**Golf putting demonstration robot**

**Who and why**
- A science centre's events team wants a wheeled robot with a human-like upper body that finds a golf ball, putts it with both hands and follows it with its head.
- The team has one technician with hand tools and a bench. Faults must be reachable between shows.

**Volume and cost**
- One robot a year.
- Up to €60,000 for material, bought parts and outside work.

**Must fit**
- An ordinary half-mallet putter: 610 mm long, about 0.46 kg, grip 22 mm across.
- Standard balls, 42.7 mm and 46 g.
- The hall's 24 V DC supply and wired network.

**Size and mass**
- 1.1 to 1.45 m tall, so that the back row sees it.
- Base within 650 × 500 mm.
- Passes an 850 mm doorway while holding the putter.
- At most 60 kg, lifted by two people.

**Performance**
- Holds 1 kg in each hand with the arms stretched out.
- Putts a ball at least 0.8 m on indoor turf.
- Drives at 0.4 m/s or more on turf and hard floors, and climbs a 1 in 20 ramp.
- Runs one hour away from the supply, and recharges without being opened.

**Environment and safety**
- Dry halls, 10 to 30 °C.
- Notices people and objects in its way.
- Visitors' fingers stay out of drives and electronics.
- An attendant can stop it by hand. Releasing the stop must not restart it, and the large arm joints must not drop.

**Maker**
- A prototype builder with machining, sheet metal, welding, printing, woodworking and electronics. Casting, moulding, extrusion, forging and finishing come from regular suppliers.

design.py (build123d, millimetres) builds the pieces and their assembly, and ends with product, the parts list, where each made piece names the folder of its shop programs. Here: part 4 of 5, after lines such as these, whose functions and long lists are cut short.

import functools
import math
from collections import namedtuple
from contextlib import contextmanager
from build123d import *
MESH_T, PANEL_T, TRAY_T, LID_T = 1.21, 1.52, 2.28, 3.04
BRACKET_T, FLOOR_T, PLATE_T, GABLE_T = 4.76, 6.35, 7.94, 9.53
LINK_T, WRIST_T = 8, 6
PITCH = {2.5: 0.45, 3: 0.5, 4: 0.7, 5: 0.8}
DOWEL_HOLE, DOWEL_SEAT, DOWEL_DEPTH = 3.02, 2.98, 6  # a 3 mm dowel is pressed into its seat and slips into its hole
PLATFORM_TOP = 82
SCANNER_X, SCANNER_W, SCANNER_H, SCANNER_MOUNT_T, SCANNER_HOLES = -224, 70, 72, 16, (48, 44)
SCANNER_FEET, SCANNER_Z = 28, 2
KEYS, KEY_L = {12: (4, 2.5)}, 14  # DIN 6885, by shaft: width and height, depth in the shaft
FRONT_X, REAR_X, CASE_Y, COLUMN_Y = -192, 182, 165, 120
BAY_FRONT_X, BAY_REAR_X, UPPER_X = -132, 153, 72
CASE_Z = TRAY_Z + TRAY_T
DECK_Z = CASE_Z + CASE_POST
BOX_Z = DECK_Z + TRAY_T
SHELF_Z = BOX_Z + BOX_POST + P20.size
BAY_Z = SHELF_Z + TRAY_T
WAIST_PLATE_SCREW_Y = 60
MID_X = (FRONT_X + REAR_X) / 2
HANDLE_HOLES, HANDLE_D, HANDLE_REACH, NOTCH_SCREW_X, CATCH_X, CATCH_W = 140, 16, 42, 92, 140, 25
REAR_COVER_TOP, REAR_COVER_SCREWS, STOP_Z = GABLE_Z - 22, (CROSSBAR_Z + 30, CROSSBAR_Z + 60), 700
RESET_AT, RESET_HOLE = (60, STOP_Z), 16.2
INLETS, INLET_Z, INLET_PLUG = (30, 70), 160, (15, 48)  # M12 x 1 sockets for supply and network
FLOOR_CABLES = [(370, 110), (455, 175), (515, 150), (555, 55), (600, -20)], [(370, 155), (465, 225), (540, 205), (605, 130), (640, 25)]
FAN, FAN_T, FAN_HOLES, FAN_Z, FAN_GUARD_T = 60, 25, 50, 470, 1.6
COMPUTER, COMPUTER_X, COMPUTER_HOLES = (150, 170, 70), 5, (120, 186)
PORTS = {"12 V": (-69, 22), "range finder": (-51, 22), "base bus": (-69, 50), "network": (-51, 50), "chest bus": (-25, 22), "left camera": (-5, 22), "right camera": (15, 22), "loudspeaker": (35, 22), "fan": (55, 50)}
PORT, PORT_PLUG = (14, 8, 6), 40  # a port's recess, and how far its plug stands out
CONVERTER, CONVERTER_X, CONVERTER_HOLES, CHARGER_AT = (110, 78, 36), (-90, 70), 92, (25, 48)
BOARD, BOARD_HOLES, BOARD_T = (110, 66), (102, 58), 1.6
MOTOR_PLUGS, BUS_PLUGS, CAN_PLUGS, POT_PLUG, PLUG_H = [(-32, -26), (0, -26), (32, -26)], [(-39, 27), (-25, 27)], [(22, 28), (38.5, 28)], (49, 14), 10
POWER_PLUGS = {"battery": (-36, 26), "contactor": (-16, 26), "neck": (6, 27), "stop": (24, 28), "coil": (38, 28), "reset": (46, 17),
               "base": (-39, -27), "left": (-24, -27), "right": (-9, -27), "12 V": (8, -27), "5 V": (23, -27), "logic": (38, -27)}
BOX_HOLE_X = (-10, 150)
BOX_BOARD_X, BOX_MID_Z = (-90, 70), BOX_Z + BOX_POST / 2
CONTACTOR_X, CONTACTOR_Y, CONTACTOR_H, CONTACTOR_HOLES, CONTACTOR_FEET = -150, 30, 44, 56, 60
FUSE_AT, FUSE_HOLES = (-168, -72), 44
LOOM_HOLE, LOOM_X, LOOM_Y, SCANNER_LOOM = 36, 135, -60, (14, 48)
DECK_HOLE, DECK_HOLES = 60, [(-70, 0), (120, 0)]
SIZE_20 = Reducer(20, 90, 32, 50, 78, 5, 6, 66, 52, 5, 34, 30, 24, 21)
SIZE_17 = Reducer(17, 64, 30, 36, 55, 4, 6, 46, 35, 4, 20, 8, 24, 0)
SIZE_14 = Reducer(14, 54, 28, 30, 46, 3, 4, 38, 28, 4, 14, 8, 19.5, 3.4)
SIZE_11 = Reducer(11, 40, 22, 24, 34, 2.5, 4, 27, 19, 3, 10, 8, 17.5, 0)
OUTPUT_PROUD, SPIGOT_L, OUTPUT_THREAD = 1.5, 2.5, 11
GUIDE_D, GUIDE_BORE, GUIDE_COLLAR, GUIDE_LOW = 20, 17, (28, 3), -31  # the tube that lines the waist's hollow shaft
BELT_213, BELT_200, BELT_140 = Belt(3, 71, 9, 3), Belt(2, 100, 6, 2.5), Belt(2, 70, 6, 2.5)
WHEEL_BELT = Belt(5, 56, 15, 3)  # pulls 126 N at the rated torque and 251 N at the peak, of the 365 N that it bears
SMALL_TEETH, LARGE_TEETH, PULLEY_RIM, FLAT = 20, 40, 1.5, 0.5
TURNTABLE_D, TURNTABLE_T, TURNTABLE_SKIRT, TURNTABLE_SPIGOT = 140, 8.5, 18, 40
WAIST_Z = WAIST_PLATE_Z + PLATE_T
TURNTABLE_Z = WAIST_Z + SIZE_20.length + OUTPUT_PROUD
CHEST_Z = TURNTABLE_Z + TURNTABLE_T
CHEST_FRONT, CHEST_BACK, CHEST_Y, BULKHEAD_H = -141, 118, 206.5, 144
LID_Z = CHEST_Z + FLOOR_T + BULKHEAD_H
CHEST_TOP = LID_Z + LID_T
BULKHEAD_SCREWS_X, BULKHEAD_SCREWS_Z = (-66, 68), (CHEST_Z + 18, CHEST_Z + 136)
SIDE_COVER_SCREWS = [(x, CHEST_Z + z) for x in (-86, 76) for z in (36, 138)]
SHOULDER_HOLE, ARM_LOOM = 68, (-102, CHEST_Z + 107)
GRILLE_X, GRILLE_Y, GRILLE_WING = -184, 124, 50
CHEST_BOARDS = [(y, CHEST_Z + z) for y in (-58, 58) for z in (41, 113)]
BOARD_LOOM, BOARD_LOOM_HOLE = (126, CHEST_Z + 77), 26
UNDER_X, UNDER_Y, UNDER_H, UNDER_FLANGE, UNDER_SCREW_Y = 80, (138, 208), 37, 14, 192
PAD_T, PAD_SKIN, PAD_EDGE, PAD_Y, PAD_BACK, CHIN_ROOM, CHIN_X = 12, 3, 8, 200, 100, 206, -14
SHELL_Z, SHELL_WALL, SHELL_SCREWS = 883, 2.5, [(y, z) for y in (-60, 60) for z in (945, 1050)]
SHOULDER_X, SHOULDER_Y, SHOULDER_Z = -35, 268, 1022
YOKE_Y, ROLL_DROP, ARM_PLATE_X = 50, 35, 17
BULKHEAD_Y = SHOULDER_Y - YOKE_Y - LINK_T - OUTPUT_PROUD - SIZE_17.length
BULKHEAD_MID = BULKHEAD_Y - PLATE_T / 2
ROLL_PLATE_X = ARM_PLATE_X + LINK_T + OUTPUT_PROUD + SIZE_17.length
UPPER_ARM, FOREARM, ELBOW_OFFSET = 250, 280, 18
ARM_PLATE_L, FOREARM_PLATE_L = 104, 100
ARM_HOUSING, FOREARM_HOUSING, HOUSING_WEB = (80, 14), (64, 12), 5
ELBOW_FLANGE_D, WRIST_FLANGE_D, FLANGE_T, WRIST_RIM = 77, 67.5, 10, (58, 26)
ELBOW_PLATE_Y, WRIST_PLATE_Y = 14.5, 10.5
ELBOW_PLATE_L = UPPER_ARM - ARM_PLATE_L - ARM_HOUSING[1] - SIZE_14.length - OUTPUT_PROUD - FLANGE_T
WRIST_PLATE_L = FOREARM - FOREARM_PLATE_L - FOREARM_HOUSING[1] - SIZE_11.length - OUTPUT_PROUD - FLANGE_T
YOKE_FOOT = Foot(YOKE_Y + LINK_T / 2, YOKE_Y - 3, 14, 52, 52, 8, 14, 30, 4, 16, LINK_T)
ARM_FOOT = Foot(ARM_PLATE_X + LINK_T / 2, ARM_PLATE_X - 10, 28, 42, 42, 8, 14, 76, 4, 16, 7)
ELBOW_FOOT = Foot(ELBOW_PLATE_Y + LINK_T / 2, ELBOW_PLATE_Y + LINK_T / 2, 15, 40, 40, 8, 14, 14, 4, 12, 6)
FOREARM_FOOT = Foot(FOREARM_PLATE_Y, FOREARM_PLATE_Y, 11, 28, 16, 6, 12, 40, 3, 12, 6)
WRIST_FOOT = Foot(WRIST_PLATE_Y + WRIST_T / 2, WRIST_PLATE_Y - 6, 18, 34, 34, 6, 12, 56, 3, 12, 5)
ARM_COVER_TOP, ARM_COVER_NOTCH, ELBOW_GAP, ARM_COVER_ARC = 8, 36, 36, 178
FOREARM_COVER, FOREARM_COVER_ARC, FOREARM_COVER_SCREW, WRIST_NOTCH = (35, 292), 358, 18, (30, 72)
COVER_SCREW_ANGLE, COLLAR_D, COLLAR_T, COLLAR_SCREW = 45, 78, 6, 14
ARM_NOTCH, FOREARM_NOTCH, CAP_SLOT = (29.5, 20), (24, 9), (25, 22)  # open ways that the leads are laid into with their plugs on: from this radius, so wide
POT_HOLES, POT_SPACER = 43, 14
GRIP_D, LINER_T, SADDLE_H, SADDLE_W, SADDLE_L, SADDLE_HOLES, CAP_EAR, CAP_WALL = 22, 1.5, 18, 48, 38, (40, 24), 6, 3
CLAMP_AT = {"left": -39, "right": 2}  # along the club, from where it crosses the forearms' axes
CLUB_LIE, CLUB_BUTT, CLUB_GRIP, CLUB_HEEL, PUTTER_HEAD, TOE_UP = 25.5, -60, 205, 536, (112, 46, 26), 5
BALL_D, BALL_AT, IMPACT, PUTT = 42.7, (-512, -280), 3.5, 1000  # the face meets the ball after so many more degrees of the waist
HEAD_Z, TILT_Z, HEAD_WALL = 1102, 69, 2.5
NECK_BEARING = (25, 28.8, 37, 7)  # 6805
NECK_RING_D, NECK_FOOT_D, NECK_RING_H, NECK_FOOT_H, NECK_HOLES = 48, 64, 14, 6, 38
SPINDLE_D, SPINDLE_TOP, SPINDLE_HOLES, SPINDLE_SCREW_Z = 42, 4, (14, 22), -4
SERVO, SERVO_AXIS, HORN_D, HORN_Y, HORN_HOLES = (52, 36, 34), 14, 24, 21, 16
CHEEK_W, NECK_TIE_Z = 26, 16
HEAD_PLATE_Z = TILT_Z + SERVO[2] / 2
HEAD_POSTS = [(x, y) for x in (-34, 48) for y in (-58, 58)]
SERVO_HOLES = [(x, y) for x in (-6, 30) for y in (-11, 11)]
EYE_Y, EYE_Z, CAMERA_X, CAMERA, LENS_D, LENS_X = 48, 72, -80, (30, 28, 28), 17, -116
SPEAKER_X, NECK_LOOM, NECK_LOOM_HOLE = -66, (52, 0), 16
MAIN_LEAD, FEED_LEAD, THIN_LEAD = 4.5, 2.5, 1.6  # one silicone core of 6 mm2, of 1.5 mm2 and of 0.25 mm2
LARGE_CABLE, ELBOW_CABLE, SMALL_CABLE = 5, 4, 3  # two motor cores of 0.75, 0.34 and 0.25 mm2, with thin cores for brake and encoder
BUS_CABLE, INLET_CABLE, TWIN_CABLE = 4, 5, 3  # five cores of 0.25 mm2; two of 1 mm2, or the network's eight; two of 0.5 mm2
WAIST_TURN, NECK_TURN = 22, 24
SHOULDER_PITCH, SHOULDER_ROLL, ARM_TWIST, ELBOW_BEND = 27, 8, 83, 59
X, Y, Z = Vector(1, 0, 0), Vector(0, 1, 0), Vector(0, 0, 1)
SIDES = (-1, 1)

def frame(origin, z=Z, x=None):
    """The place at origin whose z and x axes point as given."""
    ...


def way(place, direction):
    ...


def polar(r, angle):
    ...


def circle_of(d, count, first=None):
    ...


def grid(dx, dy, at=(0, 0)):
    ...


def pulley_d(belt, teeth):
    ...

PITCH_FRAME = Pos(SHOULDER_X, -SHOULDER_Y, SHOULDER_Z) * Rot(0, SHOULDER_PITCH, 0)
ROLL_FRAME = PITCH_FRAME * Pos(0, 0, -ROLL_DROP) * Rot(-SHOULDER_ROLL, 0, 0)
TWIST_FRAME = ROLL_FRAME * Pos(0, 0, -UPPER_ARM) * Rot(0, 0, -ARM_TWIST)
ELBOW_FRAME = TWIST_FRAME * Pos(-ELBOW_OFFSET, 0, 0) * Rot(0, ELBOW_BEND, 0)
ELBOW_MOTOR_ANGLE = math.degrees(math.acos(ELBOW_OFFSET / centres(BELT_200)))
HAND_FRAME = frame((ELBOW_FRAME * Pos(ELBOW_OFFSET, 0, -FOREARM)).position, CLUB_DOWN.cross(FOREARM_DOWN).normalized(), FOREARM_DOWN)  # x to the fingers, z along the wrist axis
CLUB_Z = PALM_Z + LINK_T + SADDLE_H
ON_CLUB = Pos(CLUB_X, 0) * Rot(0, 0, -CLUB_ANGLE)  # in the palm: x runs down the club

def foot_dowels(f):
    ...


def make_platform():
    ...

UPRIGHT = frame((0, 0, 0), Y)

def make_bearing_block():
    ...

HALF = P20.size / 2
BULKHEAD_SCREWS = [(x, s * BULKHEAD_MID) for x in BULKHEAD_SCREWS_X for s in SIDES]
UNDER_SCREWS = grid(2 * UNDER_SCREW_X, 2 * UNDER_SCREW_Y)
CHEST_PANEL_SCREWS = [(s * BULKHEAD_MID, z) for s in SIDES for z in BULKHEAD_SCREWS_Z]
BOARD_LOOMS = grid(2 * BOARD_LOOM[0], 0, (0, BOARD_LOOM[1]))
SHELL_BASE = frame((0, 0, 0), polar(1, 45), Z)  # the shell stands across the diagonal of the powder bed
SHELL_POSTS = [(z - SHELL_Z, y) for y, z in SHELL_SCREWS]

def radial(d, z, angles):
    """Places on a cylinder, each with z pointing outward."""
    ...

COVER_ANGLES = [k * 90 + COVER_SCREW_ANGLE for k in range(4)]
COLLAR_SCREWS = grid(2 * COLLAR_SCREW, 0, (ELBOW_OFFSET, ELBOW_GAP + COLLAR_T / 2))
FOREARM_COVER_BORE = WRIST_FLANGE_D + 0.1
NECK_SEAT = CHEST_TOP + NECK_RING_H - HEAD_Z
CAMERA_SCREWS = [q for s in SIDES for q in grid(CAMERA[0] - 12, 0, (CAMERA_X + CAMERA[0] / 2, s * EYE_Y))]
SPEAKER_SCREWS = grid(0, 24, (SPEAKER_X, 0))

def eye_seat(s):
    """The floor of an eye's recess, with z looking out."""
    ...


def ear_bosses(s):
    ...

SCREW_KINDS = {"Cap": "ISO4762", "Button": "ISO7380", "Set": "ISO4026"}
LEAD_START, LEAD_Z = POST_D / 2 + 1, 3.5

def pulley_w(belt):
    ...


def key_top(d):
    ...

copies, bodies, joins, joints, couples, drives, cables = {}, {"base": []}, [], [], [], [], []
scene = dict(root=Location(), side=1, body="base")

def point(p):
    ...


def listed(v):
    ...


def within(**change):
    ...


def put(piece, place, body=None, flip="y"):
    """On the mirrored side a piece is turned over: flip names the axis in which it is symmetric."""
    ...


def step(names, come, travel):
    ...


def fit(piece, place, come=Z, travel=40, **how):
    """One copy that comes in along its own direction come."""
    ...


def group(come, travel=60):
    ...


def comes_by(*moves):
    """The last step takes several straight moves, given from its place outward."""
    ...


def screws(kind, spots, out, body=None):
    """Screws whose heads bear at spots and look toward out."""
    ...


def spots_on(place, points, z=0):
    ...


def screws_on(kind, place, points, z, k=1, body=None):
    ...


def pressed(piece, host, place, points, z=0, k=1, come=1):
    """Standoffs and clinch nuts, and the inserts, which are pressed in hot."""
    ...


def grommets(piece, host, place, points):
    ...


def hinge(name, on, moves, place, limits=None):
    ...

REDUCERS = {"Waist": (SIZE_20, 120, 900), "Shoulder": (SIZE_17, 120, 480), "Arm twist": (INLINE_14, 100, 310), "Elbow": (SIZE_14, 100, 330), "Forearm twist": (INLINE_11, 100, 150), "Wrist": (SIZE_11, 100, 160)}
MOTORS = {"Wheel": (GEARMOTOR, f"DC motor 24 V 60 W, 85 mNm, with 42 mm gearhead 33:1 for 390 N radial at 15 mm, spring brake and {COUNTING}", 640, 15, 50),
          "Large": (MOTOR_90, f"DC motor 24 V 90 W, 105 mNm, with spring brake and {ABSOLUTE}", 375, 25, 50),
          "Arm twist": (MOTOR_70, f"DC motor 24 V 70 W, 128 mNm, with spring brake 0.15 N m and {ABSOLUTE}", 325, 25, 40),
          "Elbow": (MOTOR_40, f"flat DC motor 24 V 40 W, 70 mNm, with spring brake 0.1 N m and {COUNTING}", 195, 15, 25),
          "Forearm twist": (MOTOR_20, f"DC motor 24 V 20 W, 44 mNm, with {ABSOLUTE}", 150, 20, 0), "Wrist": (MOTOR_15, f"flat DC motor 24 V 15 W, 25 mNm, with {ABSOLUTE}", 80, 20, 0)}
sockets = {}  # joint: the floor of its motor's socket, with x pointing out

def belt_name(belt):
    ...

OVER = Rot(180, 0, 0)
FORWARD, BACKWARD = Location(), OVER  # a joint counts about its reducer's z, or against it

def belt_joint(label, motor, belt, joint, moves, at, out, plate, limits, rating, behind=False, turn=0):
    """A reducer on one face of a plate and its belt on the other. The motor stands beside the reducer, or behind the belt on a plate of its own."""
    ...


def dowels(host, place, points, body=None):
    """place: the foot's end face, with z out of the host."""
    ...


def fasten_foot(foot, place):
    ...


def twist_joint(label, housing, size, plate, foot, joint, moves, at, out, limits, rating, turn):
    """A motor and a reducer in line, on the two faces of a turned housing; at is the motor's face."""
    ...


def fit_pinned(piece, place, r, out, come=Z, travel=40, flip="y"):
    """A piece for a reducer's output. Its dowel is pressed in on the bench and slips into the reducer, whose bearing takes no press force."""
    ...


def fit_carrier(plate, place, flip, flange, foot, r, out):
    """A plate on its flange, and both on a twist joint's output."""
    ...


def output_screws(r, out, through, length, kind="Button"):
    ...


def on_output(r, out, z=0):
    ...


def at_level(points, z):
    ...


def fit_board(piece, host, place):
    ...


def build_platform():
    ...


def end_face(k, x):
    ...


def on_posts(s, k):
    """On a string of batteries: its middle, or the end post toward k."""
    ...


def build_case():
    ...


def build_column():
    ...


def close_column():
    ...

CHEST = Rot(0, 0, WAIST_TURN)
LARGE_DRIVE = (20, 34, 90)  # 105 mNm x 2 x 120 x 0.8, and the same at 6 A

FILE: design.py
def build_waist():
    at = frame((0, 0, WAIST_Z), Z, Y)
    with group(Z, 170):
        fit("Waist plate", at * Pos(0, 0, -PLATE_T / 2))
        belt_joint("Waist", "Large", BELT_213, "waist", "chest", at, CHEST * Pos(0, 0, WAIST_Z), PLATE_T, (FORWARD, -45 - WAIST_TURN, 45 - WAIST_TURN), LARGE_DRIVE, True)
    screws_on("Button screw M4x16", at, grid(2 * WAIST_PLATE_SCREW_Y, 2 * UPPER_X), 0)


def arm_sides():
    for side, name in ((1, "left"), (-1, "right")):
        with within(side=side):
            yield name


PITCH_OUT = PITCH_FRAME * frame((0, SHOULDER_Y - BULKHEAD_Y, 0), -Y, X)
HEAD_FRAME = Pos(0, 0, HEAD_Z) * Rot(0, 0, NECK_TURN)
NECK_BEARING_AT = Pos(0, 0, NECK_SEAT - NECK_BEARING[3])


def build_chest():
    fit("Guide tube", Pos(0, 0, WAIST_Z), travel=75)
    fit_pinned("Turntable", Pos(0, 0, TURNTABLE_Z), SIZE_20, Pos(0, 0, WAIST_Z))
    fit("Chest floor", Pos(0, 0, CHEST_Z))
    output_screws(SIZE_20, Pos(0, 0, WAIST_Z), TURNTABLE_T + FLOOR_T, 25, "Cap")
    for side in arm_sides():
        with group(Z):
            fit("Shoulder bulkhead", frame((0, -BULKHEAD_MID, 0), -Y, X), flip="z")
            at = frame((SHOULDER_X, -BULKHEAD_Y, SHOULDER_Z), -Y, X)
            belt_joint("Shoulder", "Large", BELT_213, f"{side} shoulder pitch", f"{side} shoulder", at, PITCH_OUT, PLATE_T, (BACKWARD, -40 - SHOULDER_PITCH, 120 - SHOULDER_PITCH), LARGE_DRIVE, True)
        screws("Button screw M4x14", [(x, -BULKHEAD_MID, CHEST_Z) for x in BULKHEAD_SCREWS_X], -Z)
        tray = frame((0, 0, CHEST_Z - UNDER_H), Z, -X)
        step([put("Under tray", tray if scene["side"] > 0 else tray * Rot(0, 0, 180))], -Y, 90)
        screws("Button screw M3x6", [(x, y, CHEST_Z - MESH_T) for x, y in UNDER_SCREWS if y < 0], -Z)
        step([put("Cover spacer", frame((x, -BULKHEAD_Y, z), -Y)) for x, z in SIDE_COVER_SCREWS], -Y, 10)
        with group(-Y, 40):
            cover = fit("Chest side cover", frame((0, -CHEST_Y - (scene["side"] < 0) * PANEL_T, 0), -Y, X), flip="z")
            grommets("Chest grommet", cover, frame((0, -CHEST_Y, 0), -Y, X), [ARM_LOOM])
        screws("Button screw M3x35", [(x, -CHEST_Y - PANEL_T, z) for x, z in SIDE_COVER_SCREWS], -Y)
    with group(Z):
        lid = fit("Chest lid", Pos(0, 0, LID_Z))
        grommets("Neck grommet", lid, Pos(0, 0, LID_Z), [NECK_LOOM])
        neck = fit("Neck ring", Pos(0, 0, CHEST_TOP))
        servo = step([put("Pan servo", Pos(0, 0, LID_Z)), put("Pan servo shaft", Pos(0, 0, LID_Z) * Rot(0, 0, NECK_TURN), "neck")], -Z, 35)
        screws("Cap screw M3x12", at_level(grid(NECK_HOLES, NECK_HOLES), LID_Z - 3), -Z)
    screws("Button screw M4x12", at_level(BULKHEAD_SCREWS, CHEST_TOP), Z)
    joins.append([fit("Top pad", Pos(0, 0, CHEST_TOP)), lid, "glue"])
    hinge("neck pan", "chest", "neck", HEAD_FRAME * NECK_BEARING_AT, (-80 - NECK_TURN, 80 - NECK_TURN))
    drives.append({"joint": "neck pan", "by": servo, "rated": 1.5, "peak": 5, "speed": 120})
    fit("Chest back panel", end_face(1, CHEST_BACK), travel=50)
    screws_on("Button screw M4x8", end_face(1, CHEST_BACK), CHEST_PANEL_SCREWS, PANEL_T)
    front = end_face(-1, CHEST_FRONT)
    with group(-X):
        host = fit("Chest front panel", front)
        grommets("Chest grommet", host, front, BOARD_LOOMS)
        for at in CHEST_BOARDS:
            fit_board("Driver board", host, front * Pos(*at))
    with group(-X):
        fit("Chest grille", frame((GRILLE_X, 0, CHEST_Z), X, Y))
        shell = frame((GRILLE_X, 0, SHELL_Z), -X, Z)
        with group(-X, 20):
            pressed("Insert", fit("Chest shell", shell * SHELL_BASE.inverse()), shell, SHELL_POSTS, 0, -1)
        screws("Button screw M3x6", [(GRILLE_X + MESH_T, y, z) for y, z in SHELL_SCREWS], X)
    screws_on("Button screw M4x8", front, CHEST_PANEL_SCREWS, PANEL_T + MESH_T)
    return neck


def build_head(neck):
    """The bearing is pressed on the bare spindle by its inner ring; the finished head slips into the neck ring."""
    with within(root=CHEST * HEAD_FRAME, body="head"), group(Z, 40):
        with within(body="neck"):
            spindle = fit("Neck spindle", Location())
            outer, inner = step([put("Neck bearing outer ring", NECK_BEARING_AT, "chest"), put("Neck bearing inner ring", NECK_BEARING_AT)], -Z, 15)
            step([put("Neck cheek", Pos(0, 0, SPINDLE_TOP) * Rot(0, 0, turn)) for turn in (0, 180)], Z, 20)
            screws("Button screw M4x8", at_level(grid(*SPINDLE_HOLES), SPINDLE_TOP + TRAY_T), Z)
        tilt = frame((0, 0, TILT_Z), -Y, X)
        servo = step([put("Tilt servo", Pos(0, 0, TILT_Z)), put("Tilt servo horn", tilt, "neck")], Z, 40)
        for k in SIDES:
            screws_on("Button screw M3x8", tilt, grid(HORN_HOLES, 0), k * (HORN_Y + TRAY_T), k, "neck")
        fit("Head plate", Pos(0, 0, HEAD_PLATE_Z))
        step([put("Camera", Pos(CAMERA_X, s * EYE_Y, HEAD_PLATE_Z)) for s in SIDES] + [put("Loudspeaker", Pos(SPEAKER_X, 0, HEAD_PLATE_Z))], -Z, 20)
        screws("Button screw M3x8", at_level(SERVO_HOLES + CAMERA_SCREWS + SPEAKER_SCREWS, HEAD_PLATE_Z + LID_T), Z)
        with group(Z):
            shell = fit("Head shell", Location())
            pressed("Insert", shell, Location(), HEAD_POSTS, HEAD_PLATE_Z + LID_T, -1)
            for s, side in zip(SIDES, ("Left", "Right")):
                joins.append([fit(f"{side} eye", Location(), way(eye_seat(s), Z), 25), shell, "glue"])
                fit(f"{side} ear", Location(), Y * s, 20)
                step([put("Ear screw", place) for place in ear_bosses(s)], way(ear_bosses(s)[0], Z), 190)
        comes_by((-23, 0, 0), (0, 0, 90))
        fit("Jaw", Location(), -Z, 110)
        screws("Cap screw M3x12", at_level(HEAD_POSTS, HEAD_PLATE_Z - 5), -Z)
        hinge("neck tilt", "neck", "head", tilt, (-30, 30))
    with within(root=CHEST * HEAD_FRAME, body="neck"):
        step([put("Set screw M4x16", frame((3 - FLAT + 16, 0, SPINDLE_SCREW_Z), X))], X, 20)
    joins.extend([[inner, spindle, "press"], [outer, neck, "glue"]])  # medium-strength retaining compound keeps the outer ring from creeping
    drives.append({"joint": "neck tilt", "by": servo, "rated": 1.5, "peak": 5, "speed": 120})


def down(place, z, x=X):
    return place * frame((0, 0, -z), -Z, x)


ROLL_OUT = ROLL_FRAME * frame((ROLL_PLATE_X, 0, 0), -X, Z)
FOREARM_FRAME = ELBOW_FRAME * Pos(ELBOW_OFFSET, 0, 0)
WRIST_FRAME = HAND_FRAME * frame((0, 0, 0), -X, Y * -1)  # z up the forearm, y along the wrist's axis to the palm


def on_club(along):
    return HAND_FRAME * ON_CLUB * frame((along, 0, CLUB_Z), X, Y)


CLUB = Pos(on_club(0).position) * Rot(0, CLUB_LIE, 0)


def lined(piece, side, k):
    """The club belongs to the left hand's body; the right hand's clamp squeezes it alike."""
    place = on_club(CLAMP_AT[side])
    with group(way(place, Y), 25):
        jaw, liner = fit(piece, place, flip="z"), fit("Grip liner", place * Rot(0, 0, 90 * k), -X, 20)
    joins.append([jaw, liner, "glue"])
    if side == "left":
        joins.append([liner, "Putter grip-1", "clamp"])


def build_limb(side):
    """From the arm plate to the palm; the whole arm is built on the bench."""
    with within(body=f"{side} upper arm"):
        plate = fit_pinned("Arm plate", on_output(SIZE_17, ROLL_OUT, LINK_T / 2), SIZE_17, ROLL_OUT, travel=12)
        output_screws(SIZE_17, ROLL_OUT, LINK_T, 16)
        out = down(TWIST_FRAME, ARM_PLATE_L + ARM_HOUSING[1] - UPPER_ARM, Y)
        twist_joint("Arm twist", "Arm housing", ARM_HOUSING, plate, ARM_FOOT, f"{side} arm twist", f"{side} elbow carrier", down(ROLL_FRAME, ARM_PLATE_L), out, (FORWARD, -90 - ARM_TWIST, 120 - ARM_TWIST), (10, 17, 120), 180)
    with within(body=f"{side} elbow carrier"):
        seat = TWIST_FRAME * frame((-ELBOW_OFFSET, ELBOW_PLATE_Y, 0), -Y, X)
        fit_carrier("Elbow plate", seat * Pos(0, 0, -LINK_T / 2), "z", "Elbow flange", ELBOW_FOOT, SIZE_14, out)
        fit("Elbow collar", TWIST_FRAME * Pos(0, 0, ELBOW_GAP + COLLAR_T / 2), -Y, flip="z")
        screws_on("Button screw M3x16", seat, COLLAR_SCREWS, -LINK_T, -1)
        out = ELBOW_FRAME * frame((0, ELBOW_PLATE_Y, 0), -Y, X)
        output = belt_joint("Elbow", "Elbow", BELT_200, f"{side} elbow", f"{side} forearm", seat * Rot(0, 0, ELBOW_MOTOR_ANGLE), out, LINK_T, (BACKWARD, -ELBOW_BEND, 120 - ELBOW_BEND), (10, 20, 120), turn=ELBOW_MOTOR_ANGLE - 180)
        fit(f"{side.title()} elbow guard", seat * Pos(0, 0, -LINK_T - POT_SPACER), -Z, 25)
        pot = seat * Pos(0, 0, -LINK_T - POT_SPACER) * Rot(0, 0, ELBOW_MOTOR_ANGLE + 90) * OVER
        shaft = step([put("Elbow potentiometer", pot), put("Potentiometer shaft", pot, f"{side} forearm")], way(pot, Z), 55)[1]
        joins.append([shaft, output, "glue"])
        screws_on("Button screw M3x20", pot, grid(POT_HOLES, 0), 1.5)
    with within(body=f"{side} forearm"):
        plate = fit_pinned("Forearm plate", on_output(SIZE_14, out, LINK_T / 2), SIZE_14, out, travel=12, flip="z")
        output_screws(SIZE_14, out, LINK_T, 16)
        out = down(WRIST_FRAME, FOREARM_PLATE_L + FOREARM_HOUSING[1] - FOREARM, -Y)
        twist_joint("Forearm twist", "Forearm housing", FOREARM_HOUSING, plate, FOREARM_FOOT, f"{side} forearm twist", f"{side} wrist carrier", down(FOREARM_FRAME, FOREARM_PLATE_L, -Y), out, (FORWARD, -90, 90), (3.3, 7, 180), 0)
    with within(body=f"{side} wrist carrier"):
        seat = WRIST_FRAME * frame((0, -WRIST_PLATE_Y, 0), Y, Z)
        fit_carrier("Wrist plate", seat * Pos(0, 0, -WRIST_T / 2), "y", "Wrist flange", WRIST_FOOT, SIZE_11, out)
        belt_joint("Wrist", "Wrist", BELT_140, f"{side} wrist", f"{side} hand", seat, HAND_FRAME * Pos(0, 0, -WRIST_PLATE_Y), WRIST_T, (FORWARD, -45, 45), (3.5, 7, 180))
        cover = down(WRIST_FRAME, -FOREARM, -Y)
        fit("Forearm cover", cover, travel=FOREARM - 10)
        for place in radial(FOREARM_COVER_BORE + 2 * MESH_T, FOREARM - WRIST_PLATE_L - FLANGE_T + FOREARM_COVER_SCREW, COVER_ANGLES):
            fit("Button screw M3x6", cover * place, travel=9)
    with within(body=f"{side} hand"):
        out = HAND_FRAME * Pos(0, 0, -WRIST_PLATE_Y)
        fit_pinned(f"{side.title()} palm", on_output(SIZE_11, out, LINK_T / 2), SIZE_11, out, travel=30, flip="z")
        output_screws(SIZE_11, out, LINK_T, 14)


def build_arm(side):
    at = PITCH_FRAME * frame((ROLL_PLATE_X, 0, -ROLL_DROP), -X, Z)
    end = PITCH_FRAME * frame((ROLL_PLATE_X, 0, 0), X, Y)
    with within(body=f"{side} shoulder"):
        yoke = fit_pinned("Shoulder yoke", on_output(SIZE_17, PITCH_OUT, LINK_T / 2), SIZE_17, PITCH_OUT)
        output_screws(SIZE_17, PITCH_OUT, LINK_T, 16)
        dowels(yoke, end, foot_dowels(YOKE_FOOT))
        with group(way(end, Z)):
            fit("Roll plate", at * Pos(0, 0, -LINK_T / 2), flip="z")
            # The inward end of the range stops short of the chest, which the arm would meet at 7.5 to 14, by its pitch
            belt_joint("Shoulder", "Large", BELT_213, f"{side} shoulder roll", f"{side} upper arm", at, ROLL_OUT, LINK_T, (FORWARD, -7 - SHOULDER_ROLL, 90 - SHOULDER_ROLL), LARGE_DRIVE, turn=-90)
            build_limb(side)
        comes_by(way(end, Z) * (DOWEL_DEPTH + 2), Y * -120)
        fasten_foot(YOKE_FOOT, end)
    with within(body=f"{side} upper arm"):
        fit("Rear arm cover", ROLL_FRAME, X, 45)
        with group(way(ROLL_FRAME, -X), 45):
            front = fit("Front arm cover", ROLL_FRAME * Rot(0, 0, 180), X)
            joins.append([fit("Arm cap", ROLL_FRAME * Rot(0, 0, 180), Z, 12), front, "glue"])
        for place in radial(ARM_HOUSING[0] + 2 * MESH_T, -ARM_PLATE_L - ARM_HOUSING[1] / 2, COVER_ANGLES):
            fit("Button screw M3x6", ROLL_FRAME * place, travel=9)


def build_grip():
    """Each hand clamps the grip. The arms move as mirror images, and the rubber takes up what they differ by."""
    for side in arm_sides():
        with within(body=f"{side} hand"):
            lined("Grip saddle", side, -1)
    step([put(f"Putter {part}", CLUB, "left hand") for part in ("grip", "shaft", "head")], way(CLUB, X), 25)
    for side in arm_sides():
        with within(body=f"{side} hand"):
            lined("Grip cap", side, 1)
            screws_on("Cap screw M4x30", on_club(CLAMP_AT[side]) * UPRIGHT, grid(*SADDLE_HOLES), CAP_EAR)
            comes_by(way(on_club(CLAMP_AT[side]), Y) * 40, Y * 400)
    for side in arm_sides():
        joins.append([fit(f"{side.title()} hand pad", HAND_FRAME, -Z, 90, body=f"{side} hand"), f"{side.title()} palm-1", "glue"])


def build():
    """Set screws, the frame's screws and all screws on links that move go in with medium threadlocker. A head on a slot's lips is tightened to 1 N m."""
    wheels = build_platform()
    build_case()
    build_column()
    build_waist()
    close_column()
    with within(root=CHEST, body="chest"):
        build_head(build_chest())
        for side in arm_sides():
            build_arm(side)
        build_grip()
    for joint in joints:
        side, _, axis = joint["name"].partition(" ")
        if axis in ("forearm twist", "wrist"):  # their ends are free only with the hands apart
            joint["after"] = {f"{side} shoulder roll": 60}
    fit("Golf ball", Pos(*BALL_AT, BALL_D / 2), body="ball")
    joints.append({"name": "putt", "type": "slide", "on": "base", "moves": "ball", "at": [*BALL_AT, BALL_D / 2], "axis": listed(way(Rot(0, 0, WAIST_TURN + IMPACT), -Y)), "range": [0, PUTT], "loose": True})  # the ball rolls free on the turf
    return wheels


def placed(piece, shape):
    return [shape.moved(place) for place in copies[piece]]


# ---- Cables: straight runs between ties, bends of three diameters, and a free loop at each joint. Inside the covers
# Each is cut 60 longer than drawn at every joint that it crosses, and tied on both sides of it; no joint's range takes up more than 46
RED, DARK, GREY, WHITE = "red rubber", "black rubber", "grey rubber", "white rubber"
TURN = 3.1
POLES = ((-1, DARK), (1, RED))


def cable(d, finish, *runs):
    """Each run: a body and the corners of the cable's way on it."""
    through = []
    for body, corners in runs:
        q = [point(c) for c in corners]
        ways = [(b - a).normalized() for a, b in zip(q, q[1:])]
        stations = [(q[0], ways[0])]
        for corner, a, b in zip(q[1:], ways, ways[1:]):
            back = TURN * d * math.tan(math.radians(a.get_angle(b)) / 2)
            stations += [(corner - a * back, a), (corner + b * back, b)]
        through += [[body, listed(p), listed(v)] for p, v in stations + [(q[-1], ways[-1])]]
    cables.append({"d": d, "finish": finish, "through": through})


def in_frame(place, *points):
    return [(place * Pos(*q)).position for q in points]


def into(socket_place, reach):
    return in_frame(socket_place, (reach, 0, 0), (0, 0, 0))


def plug(board, at, rise):
    """Straight up from a socket on a board."""
    return in_frame(board, (*at, BOARD_T + PLUG_H), (*at, BOARD_T + PLUG_H + rise))


def box_plug(board, at, rise, hole, lane):
    """From a socket in the left blue box, through the wall behind it; gives the way, and x and z in the wall."""
    start = plug(board, at, rise)
    x, z = MID_X + BOX_HOLE_X[hole] + lane[0], BOX_MID_Z + lane[1]
    return [*start, (x, start[1].Y, z)], x, z


def in_column(*corners):
    return "base", [c for part in corners for c in (part if isinstance(part, list) else [part])]


def shelf(dx, dy, z):
    return LOOM_X + dx, LOOM_Y + dy, z


def port(name, reach=12, dy=0):
    """Out of the computer, and on for so much beyond the plug."""
    (y, z), face = PORTS[name], COMPUTER_X + COMPUTER[0] / 2
    return [(face + v, y + dy, BAY_Z + z) for v in (-PORT[2], PORT_PLUG + reach)]


def down_from(name, reach, z):
    """From a port over the shelf's grommet, down to z."""
    start = port(name, reach)
    return [*start, (*start[1][:2], z)]


def pole(at, k):
    """One pin of an XT30."""
    return at[0] + 2.5 * k, at[1]


def lay_batteries(power):
    fuse_x, fuse_y, stud_x, stud_z = *FUSE_AT, CONTACTOR_X - 40, BOX_Z + CONTACTOR_H
    (front_x, _), (rear_x, _) = DECK_HOLES
    for s in SIDES:
        plus, minus = (in_frame(on_posts(s, k * s), (0, -LEAD_START, LEAD_Z), (0, -50, LEAD_Z)) for k in SIDES)
        rise = lambda x, y, z: [(x, y, plus[0].Z), (x, y, z)]
        if s < 0:  # the left string stands end for end, with plus at the rear: its leads cross, minus under plus
            plus.append((front_x - 14, -42, plus[0].Z))
            minus.append((MID_X, -50, minus[0].Z - 14))
        cable(MAIN_LEAD, RED, in_column(plus, rise(front_x - 14, s * 8, BOX_Z + 18), (-128, fuse_y + s * 6, BOX_Z + 18), (fuse_x + 12, fuse_y + s * 6, BOX_Z + 18)))
        start, u, z = box_plug(power, POWER_PLUGS["battery"], 18 + 3 * s, 1, (s * 3, -11))
        cable(MAIN_LEAD, DARK, in_column(start, (u, -46, z), rise(rear_x + 6 + s * 4, -14, z)[::-1], minus[::-1]))
    start, x, z = box_plug(power, POWER_PLUGS["contactor"], 17, 0, (-8, 8.5))
    cable(MAIN_LEAD, RED, in_column(start, (x, -44, z), (-140, -44, z), (stud_x, -30, z), (stud_x, -8, stud_z), (stud_x, CONTACTOR_Y - 13, stud_z)))
    start, x, z = box_plug(power, POWER_PLUGS["contactor"], 22, 0, (-2.5, 11))
    cable(MAIN_LEAD, RED, in_column(start, (x, -60, z), (-100, 88, z), (stud_x, 88, z), (stud_x, 64, stud_z), (stud_x, CONTACTOR_Y + 13, stud_z)))
    start, x, z = box_plug(power, POWER_PLUGS["battery"], 28, 0, (3.5, 10.5))
    cable(MAIN_LEAD, RED, in_column(start, (x, fuse_y, z), (fuse_x, fuse_y, z), (fuse_x, fuse_y, BOX_Z + 44)))
    for k, colour in POLES:
        (start, x, z), lane = box_plug(power, pole(POWER_PLUGS["coil"], k / 2), 33 + k, 0, (9 + k, 6)), CONTACTOR_X - 20 + k
        cable(THIN_LEAD, colour, in_column(start, (x, k - 30, z), (lane, k - 30, z), (lane, -12, stud_z), (lane, CONTACTOR_Y - 21, stud_z)))
    charger = lambda k, y, reach: [(CHARGER_AT[0] + k * (CONVERTER[0] / 2 + v), CHARGER_AT[1] + y, BOX_Z + 28) for v in (0, reach)]
    cable(FEED_LEAD, RED, in_column(charger(-1, -12, 70), (-136, fuse_y, BOX_Z + 28), (fuse_x + 12, fuse_y, BOX_Z + 28)))
    start, x, z = box_plug(power, POWER_PLUGS["battery"], 12, 0, (10, -3))
    cable(FEED_LEAD, DARK, in_column(start, (x, -20, z), (-46, 6, z), charger(-1, -20, 16)[::-1]))
    inlet = lambda k, *reach: [(REAR_X + HALF + PANEL_T + v, INLETS[k], INLET_Z) for v in reach]
    cable(INLET_CABLE, DARK, in_column(inlet(0, -14, -36), (rear_x - 2, 14, INLET_Z), (rear_x - 2, 14, BOX_Z + 28), charger(1, -18, 14)[::-1]))
    cable(INLET_CABLE, GREY, in_column(down_from("network", 18, SHELF_Z - 36), (rear_x + 14, 8, BOX_Z + 40), (rear_x + 14, 8, INLET_Z + 40), inlet(1, -50, -14)))
    for k, trail in enumerate(FLOOR_CABLES):
        cable(7, DARK, in_column(inlet(k, INLET_PLUG[1], INLET_PLUG[1] + 22), [(*q, 4) for q in trail]))


def lay_base(power, driver):
    for k, colour in POLES:
        cable(FEED_LEAD, colour, in_column(plug(power, pole(POWER_PLUGS["base"], k), 36 + 1.5 * k), plug(driver, pole(BUS_PLUGS[1], k), 36 + 1.5 * k)[::-1]))
    cable(BUS_CABLE, GREY, in_column(plug(power, POWER_PLUGS["logic"], 43), plug(driver, CAN_PLUGS[1], 43)[::-1]))
    for k, (name, u) in enumerate(zip(("12 V", "5 V"), CONVERTER_X)):
        start, x, z = box_plug(power, POWER_PLUGS[name], 11 + 6 * k, 1, (-11, -4 + 6 * k))
        way_in = [(MID_X - BOX_HOLE_X[0] + 4, y, BOX_MID_Z + 6 * k - 4) for y in (60, COLUMN_Y + 8)]
        cable(TWIN_CABLE, RED, in_column(start, (x, 60, z), way_in, (MID_X - u + (2 * k - 1) * CONVERTER[0] / 2, COLUMN_Y + 8, z)))
    out = lambda k, dz: [(MID_X - CONVERTER_X[k] + (2 * k - 1) * CONVERTER[0] / 2, COLUMN_Y + 16, BOX_MID_Z + dz), *[(MID_X - BOX_HOLE_X[0] - 4 * k, y, BOX_MID_Z + dz) for y in (COLUMN_Y + 16, 20 + 20 * k)]]
    cable(TWIN_CABLE, RED, in_column(out(0, 9), down_from("12 V", 10, BOX_MID_Z + 30)[::-1]))
    lane = DECK_HOLES[0][0] + 14
    scanner = lambda y: [(x, y, PLATFORM_TOP + SCANNER_LOOM[1]) for x in (lane, SCANNER_X)]
    cable(2.5, DARK, in_column(out(1, -9), (lane, 2, BOX_MID_Z - 9), scanner(2)))
    cable(2.5, GREY, in_column(down_from("range finder", 9, SHELF_Z - 40), (lane, -2, SHELF_Z - 40), scanner(-2)))
    start, x, z = box_plug(driver, CAN_PLUGS[0], 13, 0, (-11, 0))
    cable(BUS_CABLE, GREY, in_column(start, (x, -80, z), down_from("base bus", 17, z + 40)[::-1]))
    back = BAY_REAR_X + HALF + PANEL_T
    for name, d, dz, y, depth in (("stop", 3, 4, 0, 38), ("reset", 2.5, -1, -RESET_AT[0], 28)):
        start, x, z = box_plug(power, POWER_PLUGS[name], 11, 1, (11, dz))
        cable(d, GREY, in_column(start, (x, -70, z), shelf(12, dz, z + 30), shelf(12, dz, 500), (108, y, 600), (108, y, STOP_Z), (back - depth, y, STOP_Z)))
    for k, colour in POLES:
        cable(THIN_LEAD, colour, in_column(port("fan", dy=k), (BAY_REAR_X - 2, PORTS["fan"][0] + k, FAN_Z + k), (BAY_REAR_X - 2, FAN / 2, FAN_Z + k)))
    for k, (side, s) in enumerate((("left", -1), ("right", 1))):
        start, x, z = box_plug(driver, MOTOR_PLUGS[k], 22 - 6 * k, 0, (3.2 * s, -10))
        end, lane = into(sockets[f"{side} wheel"], 28), DECK_HOLES[0][0]
        cable(LARGE_CABLE, DARK, in_column(start, (x, -50, z), (lane, -s * 10, z), (lane, -s * 10, DECK_Z - 60), (end[0].X, -s * 30, CASE_Z + 10), end))
    start, x, z = box_plug(driver, MOTOR_PLUGS[2], 28, 0, (0, -1))
    end = into(sockets["waist"], 20)
    cable(LARGE_CABLE, DARK, in_column(start, (x, -70, z), shelf(-11, 0, z + 16), shelf(-11, 0, 500), (0, end[0].Y, 600), end))


def chest_run(*corners):
    return "chest", [(CHEST * Pos(c)).position for c in in_column(*corners)[1]]


def in_head(*points):
    return in_frame(CHEST * HEAD_FRAME, *points)


def lay_waist_loom(power, arm_boards):
    """Everything for the chest and the head goes up through the guide tube, and twists along its length."""
    def riser(lane, *below):
        x, y, _ = (CHEST * Pos(*lane)).position
        return in_column(*below, (3 * x, 3 * y, 640), (x, y, 720), (x, y, WAIST_Z + GUIDE_LOW - 10))

    def from_port(name, dy=0):
        start = port(name, 11, dy)
        return [*start, (*start[1][:2], 490)]

    def from_box(at, rise, lane, dx, dy):
        start, x, z = box_plug(power, at, rise, 1, lane)
        return [*start, (x, -76, z), shelf(dx, dy, z + 30), shelf(dx, dy, 500)]

    def climb(lane, level):
        return [(*lane, CHEST_Z + 10), (*lane, CHEST_Z + level)]

    def to_board(s, lane, board, at, rise):
        end = plug(board, at, rise)[::-1]
        y, z = s * (BOARD_LOOM[0] - lane[0]), BOARD_LOOM[1] + lane[1]
        return [(-100, y, z), (end[0].X, y, z), *end]

    def over_neck(dx, dy):
        """Up through the lid, and between the cheeks across the pan axis."""
        rise = [(NECK_LOOM[0] + dx, dy, z) for z in (LID_Z - 60, CHEST_TOP + PAD_T)]
        return rise, ("neck", in_head((CHEEK_W / 2, 1.5 * dy, NECK_TIE_Z), (-26, 1.5 * dy, NECK_TIE_Z), (-26, 1.5 * dy, NECK_TIE_Z + 12)))

    for n, (side, s) in enumerate((("left", -1), ("right", 1))):
        low, high = arm_boards[side]
        for k, colour in POLES:
            lane, below = (1.4 * k, 5.5 * s), from_box(pole(POWER_PLUGS[side], k), 33 + 3 * s + 1.5 * k, (4 * s + 1.5 * k, 10), 2 + 3 * s, 1.5 * k)
            cable(FEED_LEAD, colour, riser(lane, below), chest_run(climb(lane, 45), to_board(s, (1.4 * k, 0), low, pole(BUS_PLUGS[n], k), 16)))
            cable(FEED_LEAD, colour, chest_run(plug(low, pole(BUS_PLUGS[1 - n], k), 10), plug(high, pole(BUS_PLUGS[1 - n], k), 10)[::-1]))
        cable(BUS_CABLE, GREY, chest_run(plug(low, CAN_PLUGS[n], 13), plug(high, CAN_PLUGS[n], 13)[::-1]))
    cable(BUS_CABLE, GREY, chest_run(plug(arm_boards["left"][1], CAN_PLUGS[1], 14), plug(arm_boards["right"][1], CAN_PLUGS[0], 14)[::-1]))
    lane = (-5.5, 0)
    cable(BUS_CABLE, GREY, riser(lane, from_port("chest bus")), chest_run(climb(lane, 35), to_board(-1, (-6, 5.5), arm_boards["left"][0], CAN_PLUGS[1], 13)))
    for s, side in zip(SIDES, ("left", "right")):
        lane, (rise, neck) = (0, 1.5 * s), over_neck(0, 4.4 * s)
        cable(2.5, DARK, riser(lane, from_port(f"{side} camera")), chest_run(climb(lane, 40), rise), neck,
              ("head", in_head((-30, 7 * s, 52), (-30, 7 * s, EYE_Z), (-30, 42 * s, EYE_Z), (CAMERA_X + CAMERA[0], 42 * s, EYE_Z))))
    for s, colour in POLES:
        lane, (rise, neck) = (5, 3.8 * s), over_neck(3.5, 2 * s)
        cable(THIN_LEAD, colour, riser(lane, from_port("loudspeaker", 2 * s)), chest_run(climb(lane, 40), rise), neck, ("head", in_head((-32, 3.5 * s, 52), (-32, 3.5 * s, TILT_Z - 8), (SPEAKER_X + 10, 3.5 * s, TILT_Z - 8))))
    servo_z, lane = LID_Z - 3 - SERVO[1], (5.5, 0)
    cable(TWIN_CABLE, RED, riser(lane, from_box(POWER_PLUGS["neck"], 14, (0, 3), -5.5, 0)), chest_run(climb(lane, 60), (20, -6, servo_z - 16), (20, -6, servo_z)))
    cable(BUS_CABLE, GREY, chest_run(to_board(1, (-6, 5.5), arm_boards["right"][0], CAN_PLUGS[0], 13)[::-1], (20, 6, servo_z - 30), (20, 6, servo_z)))
    rise, neck = over_neck(-3.5, 0)
    cable(3, GREY, chest_run((SERVO[0] - SERVO_AXIS, 0, servo_z + 10), (NECK_LOOM[0] - 3.5, 0, servo_z + 10), rise[1]), neck, ("head", in_head((-26, 0, 52), (-26, 0, TILT_Z), (-SERVO_AXIS, 0, TILT_Z))))

def wound(place, r, z0, z1, start, end):
    """Corners of a loose turn about a twist joint's reducer."""
    count = math.ceil(abs(end - start) / 40)
    return in_frame(place, *[(*polar(r, start + (end - start) * k / count), z0 + (z1 - z0) * k / count) for k in range(count + 1)])


def lay_arm(side, boards):
    upper, carrier = f"{side} upper arm", f"{side} elbow carrier"

    def from_board(board, at, rise, lane):
        """To the inside of the chest."""
        start = [Vector(q.X, q.Y * scene["side"], q.Z) for q in plug(boards[board], at, rise)]
        y, z = lane[0] - BOARD_LOOM[0], BOARD_LOOM[1] + lane[1]
        return [*start, (start[1].X, y, z), (ARM_LOOM[0] - lane[0], y, z)]

    def to_arm(board, at, rise, lane):
        x, z = ARM_LOOM[0] - lane[0], ARM_LOOM[1] + lane[1]
        return "chest", [*from_board(board, at, rise, lane), (x, -BULKHEAD_Y + 14, z), (x, -CHEST_Y - 3, z)]

    def shoulder(x, z):
        """Tied close to the pitch axis."""
        return f"{side} shoulder", in_frame(PITCH_FRAME, (x - 18, 30, z - 2), (x - 16, 27, z - 2))

    def down_arm(cap, r, angle):
        """Through the cap and the housing's notch, a quarter round the twist reducer, and on through the flange's notch: the upper arm's run, and the start of the carrier's."""
        low, lane = -ARM_PLATE_L - ARM_HOUSING[1] - 4, polar(r, angle)
        high = ELBOW_PLATE_L + FLANGE_T + 3
        return ((upper, in_frame(ROLL_FRAME, (*cap, ARM_COVER_TOP + 1), (*cap, -6), (*lane, -50)) + wound(ROLL_FRAME, r, low, low - 3, angle, angle - 17)),
                [*wound(TWIST_FRAME, r, high + 3, high, angle + 17, angle), *in_frame(TWIST_FRAME, (*lane, ELBOW_PLATE_L - 2))])

    end = into(sockets[f"{side} shoulder pitch"], 22)
    cable(LARGE_CABLE, DARK, ("chest", [*from_board(0, MOTOR_PLUGS[0], 16, (0, -8))[:3], (-112, -BOARD_LOOM[0], BOARD_LOOM[1] - 8), (-70, -96, BOARD_LOOM[1] - 20), (end[0].X, end[0].Y, BOARD_LOOM[1] - 20), *end]))
    cable(LARGE_CABLE, DARK, to_arm(1, MOTOR_PLUGS[0], 16, (0, 8)), (f"{side} shoulder", into(sockets[f"{side} shoulder roll"], 4)))
    end = into(sockets[f"{side} arm twist"], 17)
    cable(LARGE_CABLE, RED, to_arm(0, MOTOR_PLUGS[1], 16, (8, 0)), shoulder(-5, 0), (upper, [end[0] + way(ROLL_FRAME, Z) * 34, *end]))
    end, (run, start) = into(sockets[f"{side} elbow"], 14), down_arm((-25, -7), 36.5, 188)
    cable(ELBOW_CABLE, DARK, to_arm(0, MOTOR_PLUGS[2], 13, (6, -5.8)), shoulder(-1, 4), run, (carrier, [*start, *end]))
    run, start = down_arm((-25, 7), 36.5, 172)
    cable(2.5, WHITE, to_arm(0, POT_PLUG, 8, (-6, -6.5)), shoulder(3, -2), run, (carrier, start + in_frame(TWIST_FRAME, (-30, 19, 50), (-30, 19, 28), (-30, 43, 28), (-24, 43, 9.2))))
    window = lambda y: in_frame(TWIST_FRAME, (-30, y / 2, ELBOW_GAP + 24), (-24, y, ELBOW_GAP + 4), (-22, y - 14, ELBOW_GAP - 16))
    end, (run, start) = into(sockets[f"{side} forearm twist"], 19), down_arm((-20, -6), 32, 188)
    cable(SMALL_CABLE, WHITE, to_arm(1, MOTOR_PLUGS[1], 10, (6, 6)), shoulder(3, 3), run, (carrier, start + window(-18)), (f"{side} forearm", [end[0] + way(FOREARM_FRAME, Z) * 14, *end]))
    past, r = -FOREARM_PLATE_L - FOREARM_HOUSING[1], FOREARM_NOTCH[0] + 3.5
    run, start = down_arm((-20, 6), 32, 172)
    cable(SMALL_CABLE, WHITE, to_arm(1, MOTOR_PLUGS[2], 10, (-8.5, -1)), shoulder(-1, -2), run, (carrier, start + window(-13)),
          (f"{side} forearm", in_frame(FOREARM_FRAME, (10, -29, -26), (0, -r, -70)) + wound(FOREARM_FRAME, r, past - 8, past - 11, -90, 0)),
          (f"{side} wrist carrier", [*wound(WRIST_FRAME, r, WRIST_PLATE_L + FLANGE_T + 8, WRIST_PLATE_L + FLANGE_T + 6, 66, 90), *in_frame(WRIST_FRAME, (0, r, 110)), *into(sockets[f"{side} wrist"], 22)]))


def lay_cables():
    driver, *chest = copies["Driver board"]
    power, chest = copies["Power board"][0], [CHEST.inverse() * place for place in chest]
    arm_boards = {"right": chest[:2], "left": chest[2:]}
    lay_batteries(power)
    lay_base(power, driver)
    lay_waist_loom(power, arm_boards)
    with within(root=CHEST):
        for side in arm_sides():
            lay_arm(side, arm_boards[side])


ARM_JOINTS = ("shoulder pitch", "shoulder roll", "arm twist", "elbow", "forearm twist", "wrist")
TO_LIFT = [(0, 0, 0, 0, 0, 0), (1.7, 3.2, -1.6, 8, 2.4, -4.5), (4, 5.7, -2.6, 14.5, 3.9, -8.2), (6.8, 7.6, -3.1, 19.7, 5, -11.4), (10, 9.1, -3.4, 24, 5.6, -14)]
TO_ADDRESS = [(0.1, -2.2, -0.2, -5, 0.6, 2.9), (0.2, -4.8, -0.6, -10.7, 1.2, 6), (0.3, -7.8, -1.1, -17.2, 2, 9.6), (0.5, -11.6, -1.9, -25.2, 3.1, 13.9)]


def both_arms(angles, seconds, pan, tilt):
    move = {f"{side} {joint}": angle for side in ("left", "right") for joint, angle in zip(ARM_JOINTS, angles)}
    return {"move": move | {"neck pan": pan, "neck tilt": tilt}, "seconds": seconds, "steady": True}


SHOW = [
    *[both_arms(TO_LIFT[k], 0.2, 11 * k, -3 * k) for k in (1, 2, 3, 4, 3, 2, 1, 0)],
    *[both_arms(angles, 0.2, -4 * k, 4 * k) for k, angles in enumerate(TO_ADDRESS, 1)],
    {"move": {"waist": -24, "neck pan": 7}, "seconds": 1},
    {"move": {"waist": IMPACT, "neck pan": -20}, "seconds": 0.35, "steady": True},
    {"move": {"waist": 22, "putt": 380, "neck pan": -8}, "seconds": 0.35, "steady": True},
    {"move": {"putt": 800, "neck pan": 20, "neck tilt": 6}, "seconds": 0.7, "steady": True},
    {"move": {"putt": PUTT, "roll": 200, "neck pan": 30, "neck tilt": 0}, "seconds": 1.2},
]


ALU, SHEET, EXTRUSION = "aluminium 6061-T6", "aluminium 5052-H32", "aluminium 6063-T6"
BRIGHT, BLACK, GLOSS, BLUE = "aluminium", "#1a1a1c anodised aluminium", "black paint", "#2b62a8 anodised aluminium"
MADE = [
    (ALU, BLACK, "Platform, Chest floor, Shoulder bulkhead, Shoulder yoke, Roll plate, Arm plate, Forearm plate"),
    (ALU, "#2f56c8 anodised aluminium", "Scanner mount"),
    (SHEET, "#2f56c8 anodised aluminium", "Scanner foot"),
    (ALU, BRIGHT, "Bearing block, Motor bracket, Wheel hub, Waist gable, Waist plate, Motor plate, Guide tube, Turntable, Arm housing, Elbow flange, Elbow plate, Elbow collar, Forearm housing, Wrist flange, Wrist plate, "
                  "Left palm, Right palm, Grip saddle, Grip cap, Neck ring, Neck spindle"),
    ("stainless steel 303", "stainless steel", "Axle"),
    (EXTRUSION, BRIGHT, "Long edge bar, Short edge bar, Front base rail, Rear base rail, Base side rail, Case post, Case cross rail, Case side rail, Box post, Top rail, Bay post, Crossbar, Bay side rail, "
                        "Upper post, Upper rail, Front strut, Rear strut"),
    (SHEET, BRIGHT, "Wheel skirt, Post foot, Battery tray, Battery strap, Deck, Contactor bracket, Box catch, Rear cover, Neck cheek, Head plate"),
    (SHEET, BLACK, "Chest lid, Waist mesh"),
    (SHEET, "dark grey paint", "Shelf"),
    (SHEET, GLOSS, "Case side panel, Case front panel, Case rear panel, Left box wall, Right box wall, Box rear panel, Bay rear panel, Column side panel, Slope panel, Upper panel, Chest side cover, "
                   "Chest front panel, Chest back panel, Front arm cover, Rear arm cover, Forearm cover"),
    (SHEET, BLUE, "Blue box, Chest grille, Under tray"),
    ("ABS", "#f2a6c0 plastic", "Top pad"),
    ("PA12", "#f4f2ea paint", "Head shell, Chest shell"),
    ("PA12", "#55585e paint", "Jaw, Left eye, Right eye"),
    ("PA12", "#eb9cc4 paint", "Left ear, Right ear"),
    ("PA12", GLOSS, "Arm cap, Belt guard, Belt shroud, Left elbow guard, Right elbow guard"),
    ("foam", "#ff8f96 foam", "Left hand pad, Right hand pad"),
    ("rubber NBR", "black rubber", "Grip liner"),
    ("FR4", "green", "Driver board, Power board"),
]


def threads(d, points, z0, z1, pitch=None, male=False, on=Location()):
    return [{"male": male, "d": d, "pitch": pitch or PITCH[d], "from": listed(a), "to": listed(b)} for a, b in zip(spots_on(on, points, z0), spots_on(on, points, z1))]


def bought(name, finish, grams, *tapped_holes, **more):
    return {"bought": name, "finish": finish, "grams": grams, **({"threads": sum(tapped_holes, [])} if tapped_holes else {}), **more}


def piece_list():
    pieces = {name: {"folder": name.lower().replace(" ", "_"), "material": material, "finish": finish} for material, finish, names in MADE for name in names.split(", ")}
    for name in copies:
        words = name.split()
        if words[1:2] == ["screw"] and words[0] in SCREW_KINDS:
            pieces[name] = {"bought": f"{SCREW_KINDS[words[0]]} {words[2]}"}
        elif words[0] == "Dowel":
            pieces[name] = {"bought": f"ISO2338 {words[1]}"}
        elif words[0] == "Key":
            pieces[name] = bought(f"parallel key DIN 6885 B {words[1][0]}x{words[1]}", "steel", round(0.0078 * KEY_L * int(words[1][0]) ** 2, 1), material="steel C45")
        elif "bore" in words:
            belt, teeth, shaft = WHEEL_BELT if words[0] == "Keyed" else BELT_213 if words[1] == "3M" else BELT_200, int(words[-3][:-1]), int(words[-1])
            r, keyed = pulley_d(belt, teeth) / 2, belt == WHEEL_BELT
            thread = threads(3, [(0, 0)], r, key_top(shaft) + 0.2 if keyed else shaft / 2, on=frame((0, 0, pulley_w(belt) / 2), X))
            pieces[name] = bought(f"timing pulley, {belt.pitch} mm pitch, {teeth} teeth, {'flanged' if teeth == SMALL_TEETH else 'plain'}, for a {belt.width} mm belt, bore {shaft}" + " with keyway" * keyed, BRIGHT, round(0.0085 * (r * r - shaft * shaft / 4) * pulley_w(belt)), thread, material=ALU)
    for belt in (WHEEL_BELT, BELT_213, BELT_200, BELT_140):
        pieces[belt_name(belt)] = bought(f"timing belt, {belt.pitch} mm pitch, {belt.teeth} teeth, {belt.width} wide", "black rubber", round(belt.pitch * belt.teeth * belt.width / 450), material="rubber CR")
    for label, (r, ratio, grams) in REDUCERS.items():
        name, face = f"strain wave reducer, size {r.size}, {ratio}:1, with output bearing, {'input hub' if r.stub < 10 else 'input shaft'}", r.length + OUTPUT_PROUD
        pieces[f"{label} reducer case"] = bought(name, "blackened steel" if label == "Shoulder" else "steel", round(0.5 * grams))
        pieces[f"{label} flexspline"] = bought(name, "steel", round(0.37 * grams), threads(r.out_screw, circle_of(r.out_circle, r.count), face, face - OUTPUT_THREAD))
        pieces[f"{label} wave generator"] = bought(name, "steel", round(0.13 * grams))
    for label, (m, name, grams, encoder_grams, brake_grams) in MOTORS.items():
        pieces[f"{label} motor"] = bought(name, "blackened steel", round(0.7 * grams), threads(m.screw, circle_of(m.circle, 3, 0), 0, -7))
        pieces[f"{label} rotor"] = bought(name, "steel", round(0.3 * grams))
        pieces[f"{label} encoder"] = bought(name, "black plastic", encoder_grams)
        if m.brake:
            pieces[f"{label} brake"] = bought(name, "steel", brake_grams)
    castor, nose_castor = (f"ball castor, 25 mm ball, sprung, {spring}, 8 mm travel, flange mount" for spring in ("preload 400 N", "preload 20 N, 3 N/mm"))
    finder, pot, putter = "scanning range finder 5 V 2.5 W", "conductive plastic potentiometer 5 kOhm, long shaft", "half-mallet putter, 610 long"
    pan, tilt = "CAN servo 24 V 1.2 A, 200:1, 5 N m, absolute, flange mount with pilot", "CAN servo 24 V 1.2 A, 200:1, 5 N m, absolute, with idler and bus terminator"
    return pieces | {
        "Slot nut M4": bought("slot nut with spring ball for 6 mm slot, M4", "zinc steel", 2.5, threads(4, [(0, 0)], -0.6, -5.7), material="mild steel S235"),
        "Slot nut M5": bought("slot nut with spring ball for 8 mm slot, M5", "zinc steel", 6, threads(5, [(0, 0)], -0.6, -8.6), material="mild steel S235"),
        "Corner bracket": bought("corner bracket for 20 mm profile", BRIGHT, 8, material="aluminium A380"),
        "Standoff": {"bought": "STANDOFF M3x8"},
        "Clinch nut": {"bought": "CLINCH M4"},
        "Insert": {"bought": "INSERT M3x4"},
        "Ear screw": {"bought": "TAPPING 2.9x13"},
        "Panel socket": bought("M12 panel socket, 12 A, for a 16 mm hole: power coded for the supply, data coded for the network", "nickel", 22, threads(16, [(0, 0)], 0, -11, 1.5, True), threads(12, [(0, 0)], 4, 13, 1, True)),
        "Cable plug": bought("M12 plug, moulded on its cable", "black plastic", 15, threads(12, [(0, 0)], 5, 13, 1)),
        **{f"{place} grommet": bought(f"open grommet for a {d} mm hole", "black rubber", d // 8, material="rubber EPDM") for place, d in (("Small", SCANNER_LOOM[0]), ("Deck", DECK_HOLE), ("Wall", LOOM_HOLE), ("Shelf", LOOM_HOLE), ("Chest", BOARD_LOOM_HOLE), ("Neck", NECK_LOOM_HOLE))},
        "Socket nut": {"bought": "ISO4035 M16x1.5"},
        **{f"{place} bearing {ring} ring": {"bought": f"BEARING {size}"} for place, size in (("Wheel", 6001), ("Neck", 6805)) for ring in ("inner", "outer")},
        "Outer bearing spacer": bought("spacer ring 28 x 24 x 15", "steel", 19, material="mild steel S235"),
        "Inner bearing spacer": bought("spacer ring 16 x 12 x 15", "steel", 10, material="mild steel S235"),
        "Pulley spacer": bought("spacer ring 16 x 12 x 7", "steel", 5, material="mild steel S235"),
        "Motor spacer": bought("round spacer M5 x 18", BRIGHT, 4, material=ALU),
        "Cover spacer": bought("round spacer M3 x 28", BRIGHT, 2, material=ALU),
        "Panel spacer": bought("round spacer M4 x 6, faced to 5.2", BRIGHT, 1, material=ALU),
        "Tyre": bought("urethane tyre 100 x 84 x 26", "dark grey rubber", 70, material="TPU"),
        "Castor body": bought(castor, "zinc steel", 190),
        "Castor ball": bought(castor, "steel", 64),
        "Nose castor body": bought(nose_castor, "zinc steel", 190),
        "Nose castor ball": bought(nose_castor, "steel", 64),
        "Handle": bought("pull handle, 16 mm bar, 140 centres", BRIGHT, 105, threads(5, grid(HANDLE_HOLES, 0), 0, 14), material=ALU),
        "Range finder": bought(finder, "black plastic", 270, threads(4, grid(*SCANNER_HOLES, (0, SCANNER_Z + SCANNER_H / 2)), 0, -9)),
        "Range finder window": bought(finder, "#f0a030 plastic", 10),
        "Battery": bought("sealed lead battery 12 V 7.5 Ah", "#4a4d52 plastic", 2500),
        "Battery link": bought("insulated battery link with blade fuse 32 V 25 A", "black rubber", 10, material="TPE"),
        "Terminal boot": bought("insulated push-on battery terminal", "black rubber", 3, material="TPE"),
        "Charger": bought("lead battery charger, 24 V DC in, 27.6 V 4 A out, fused, blocks reverse current", BRIGHT, 300),
        "Computer": bought("box computer 12 V 40 W with two CAN sockets, stop input, network, serial, two camera, loudspeaker and fan sockets", "black paint", 1200),
        "Converter 12 V": bought("DC/DC converter 24 V to 12 V 100 W", BRIGHT, 380),
        "Converter 5 V": bought("DC/DC converter 24 V to 5 V 30 W", BRIGHT, 300),
        "Contactor": bought("contactor 24 V coil, 50 A", "black plastic", 190),
        "Fuse holder": bought("main switch with fuse 32 V 40 A", "light grey plastic", 60),
        "Fan": bought("fan 60 x 25, 12 V 1.5 W", "black plastic", 65, threads(4, grid(FAN_HOLES, FAN_HOLES), 0, FAN_T)),  # the screws cut their own thread in its plain holes
        "Fan guard": bought("finger guard, 60 mm", "black plastic", 5, material="ABS"),
        "Stop button": bought("emergency stop button 22 mm, 2 NC, 24 V 3 A", "red plastic", 55, threads(22, [(0, 0)], 0, -12, 1, True)),
        "Stop button nut": bought("ring nut M22 x 1", "black plastic", 4, threads(22, [(0, 0)], 0, 6, 1)),
        "Reset button": bought("push button 16 mm, 1 NO, 24 V 2 A", "blue plastic", 12, threads(16, [(0, 0)], 0, -10, 1, True)),
        "Reset button nut": bought("ring nut M16 x 1", "black plastic", 2, threads(16, [(0, 0)], 0, 4, 1)),
        "Elbow potentiometer": bought(pot, "#1fa078 plastic", 16),
        "Potentiometer shaft": bought(pot, "steel", 4),
        "Pan servo": bought(pan, "black plastic", 110),
        "Pan servo shaft": bought(pan, "steel", 16),
        "Tilt servo": bought(tilt, "black plastic", 105, threads(3, SERVO_HOLES, SERVO[2] / 2, SERVO[2] / 2 - 6.5)),
        "Tilt servo horn": bought(tilt, BRIGHT, 21, *[threads(3, grid(HORN_HOLES, 0), s * HORN_Y, s * (HORN_Y - 7)) for s in SIDES]),
        "Camera": bought("colour camera 12 V 1 W with wide-angle M12 lens", "black plastic", 45, threads(3, grid(CAMERA[0] - 12, 0, (CAMERA[0] / 2, 0)), 0, -7)),
        "Loudspeaker": bought("boxed loudspeaker 8 Ohm 2 W", "black plastic", 25, threads(3, grid(0, 24), 0, -7)),
        "Putter grip": bought(putter, "#4a4040 rubber", 60, material="rubber NR"),
        "Putter shaft": bought(putter, "chrome", 80),
        "Putter head": bought(putter, "stainless steel", 320),
        "Golf ball": bought("golf ball", "white plastic", 46, prop=True),
    }


if __name__ == "__main__":
    wheels = build()
    lay_cables()
    assembly = Compound(children=[
        *placed("Platform", make_platform()),  # Platform
        *placed("Bearing block", make_bearing_block()),  # Bearing block
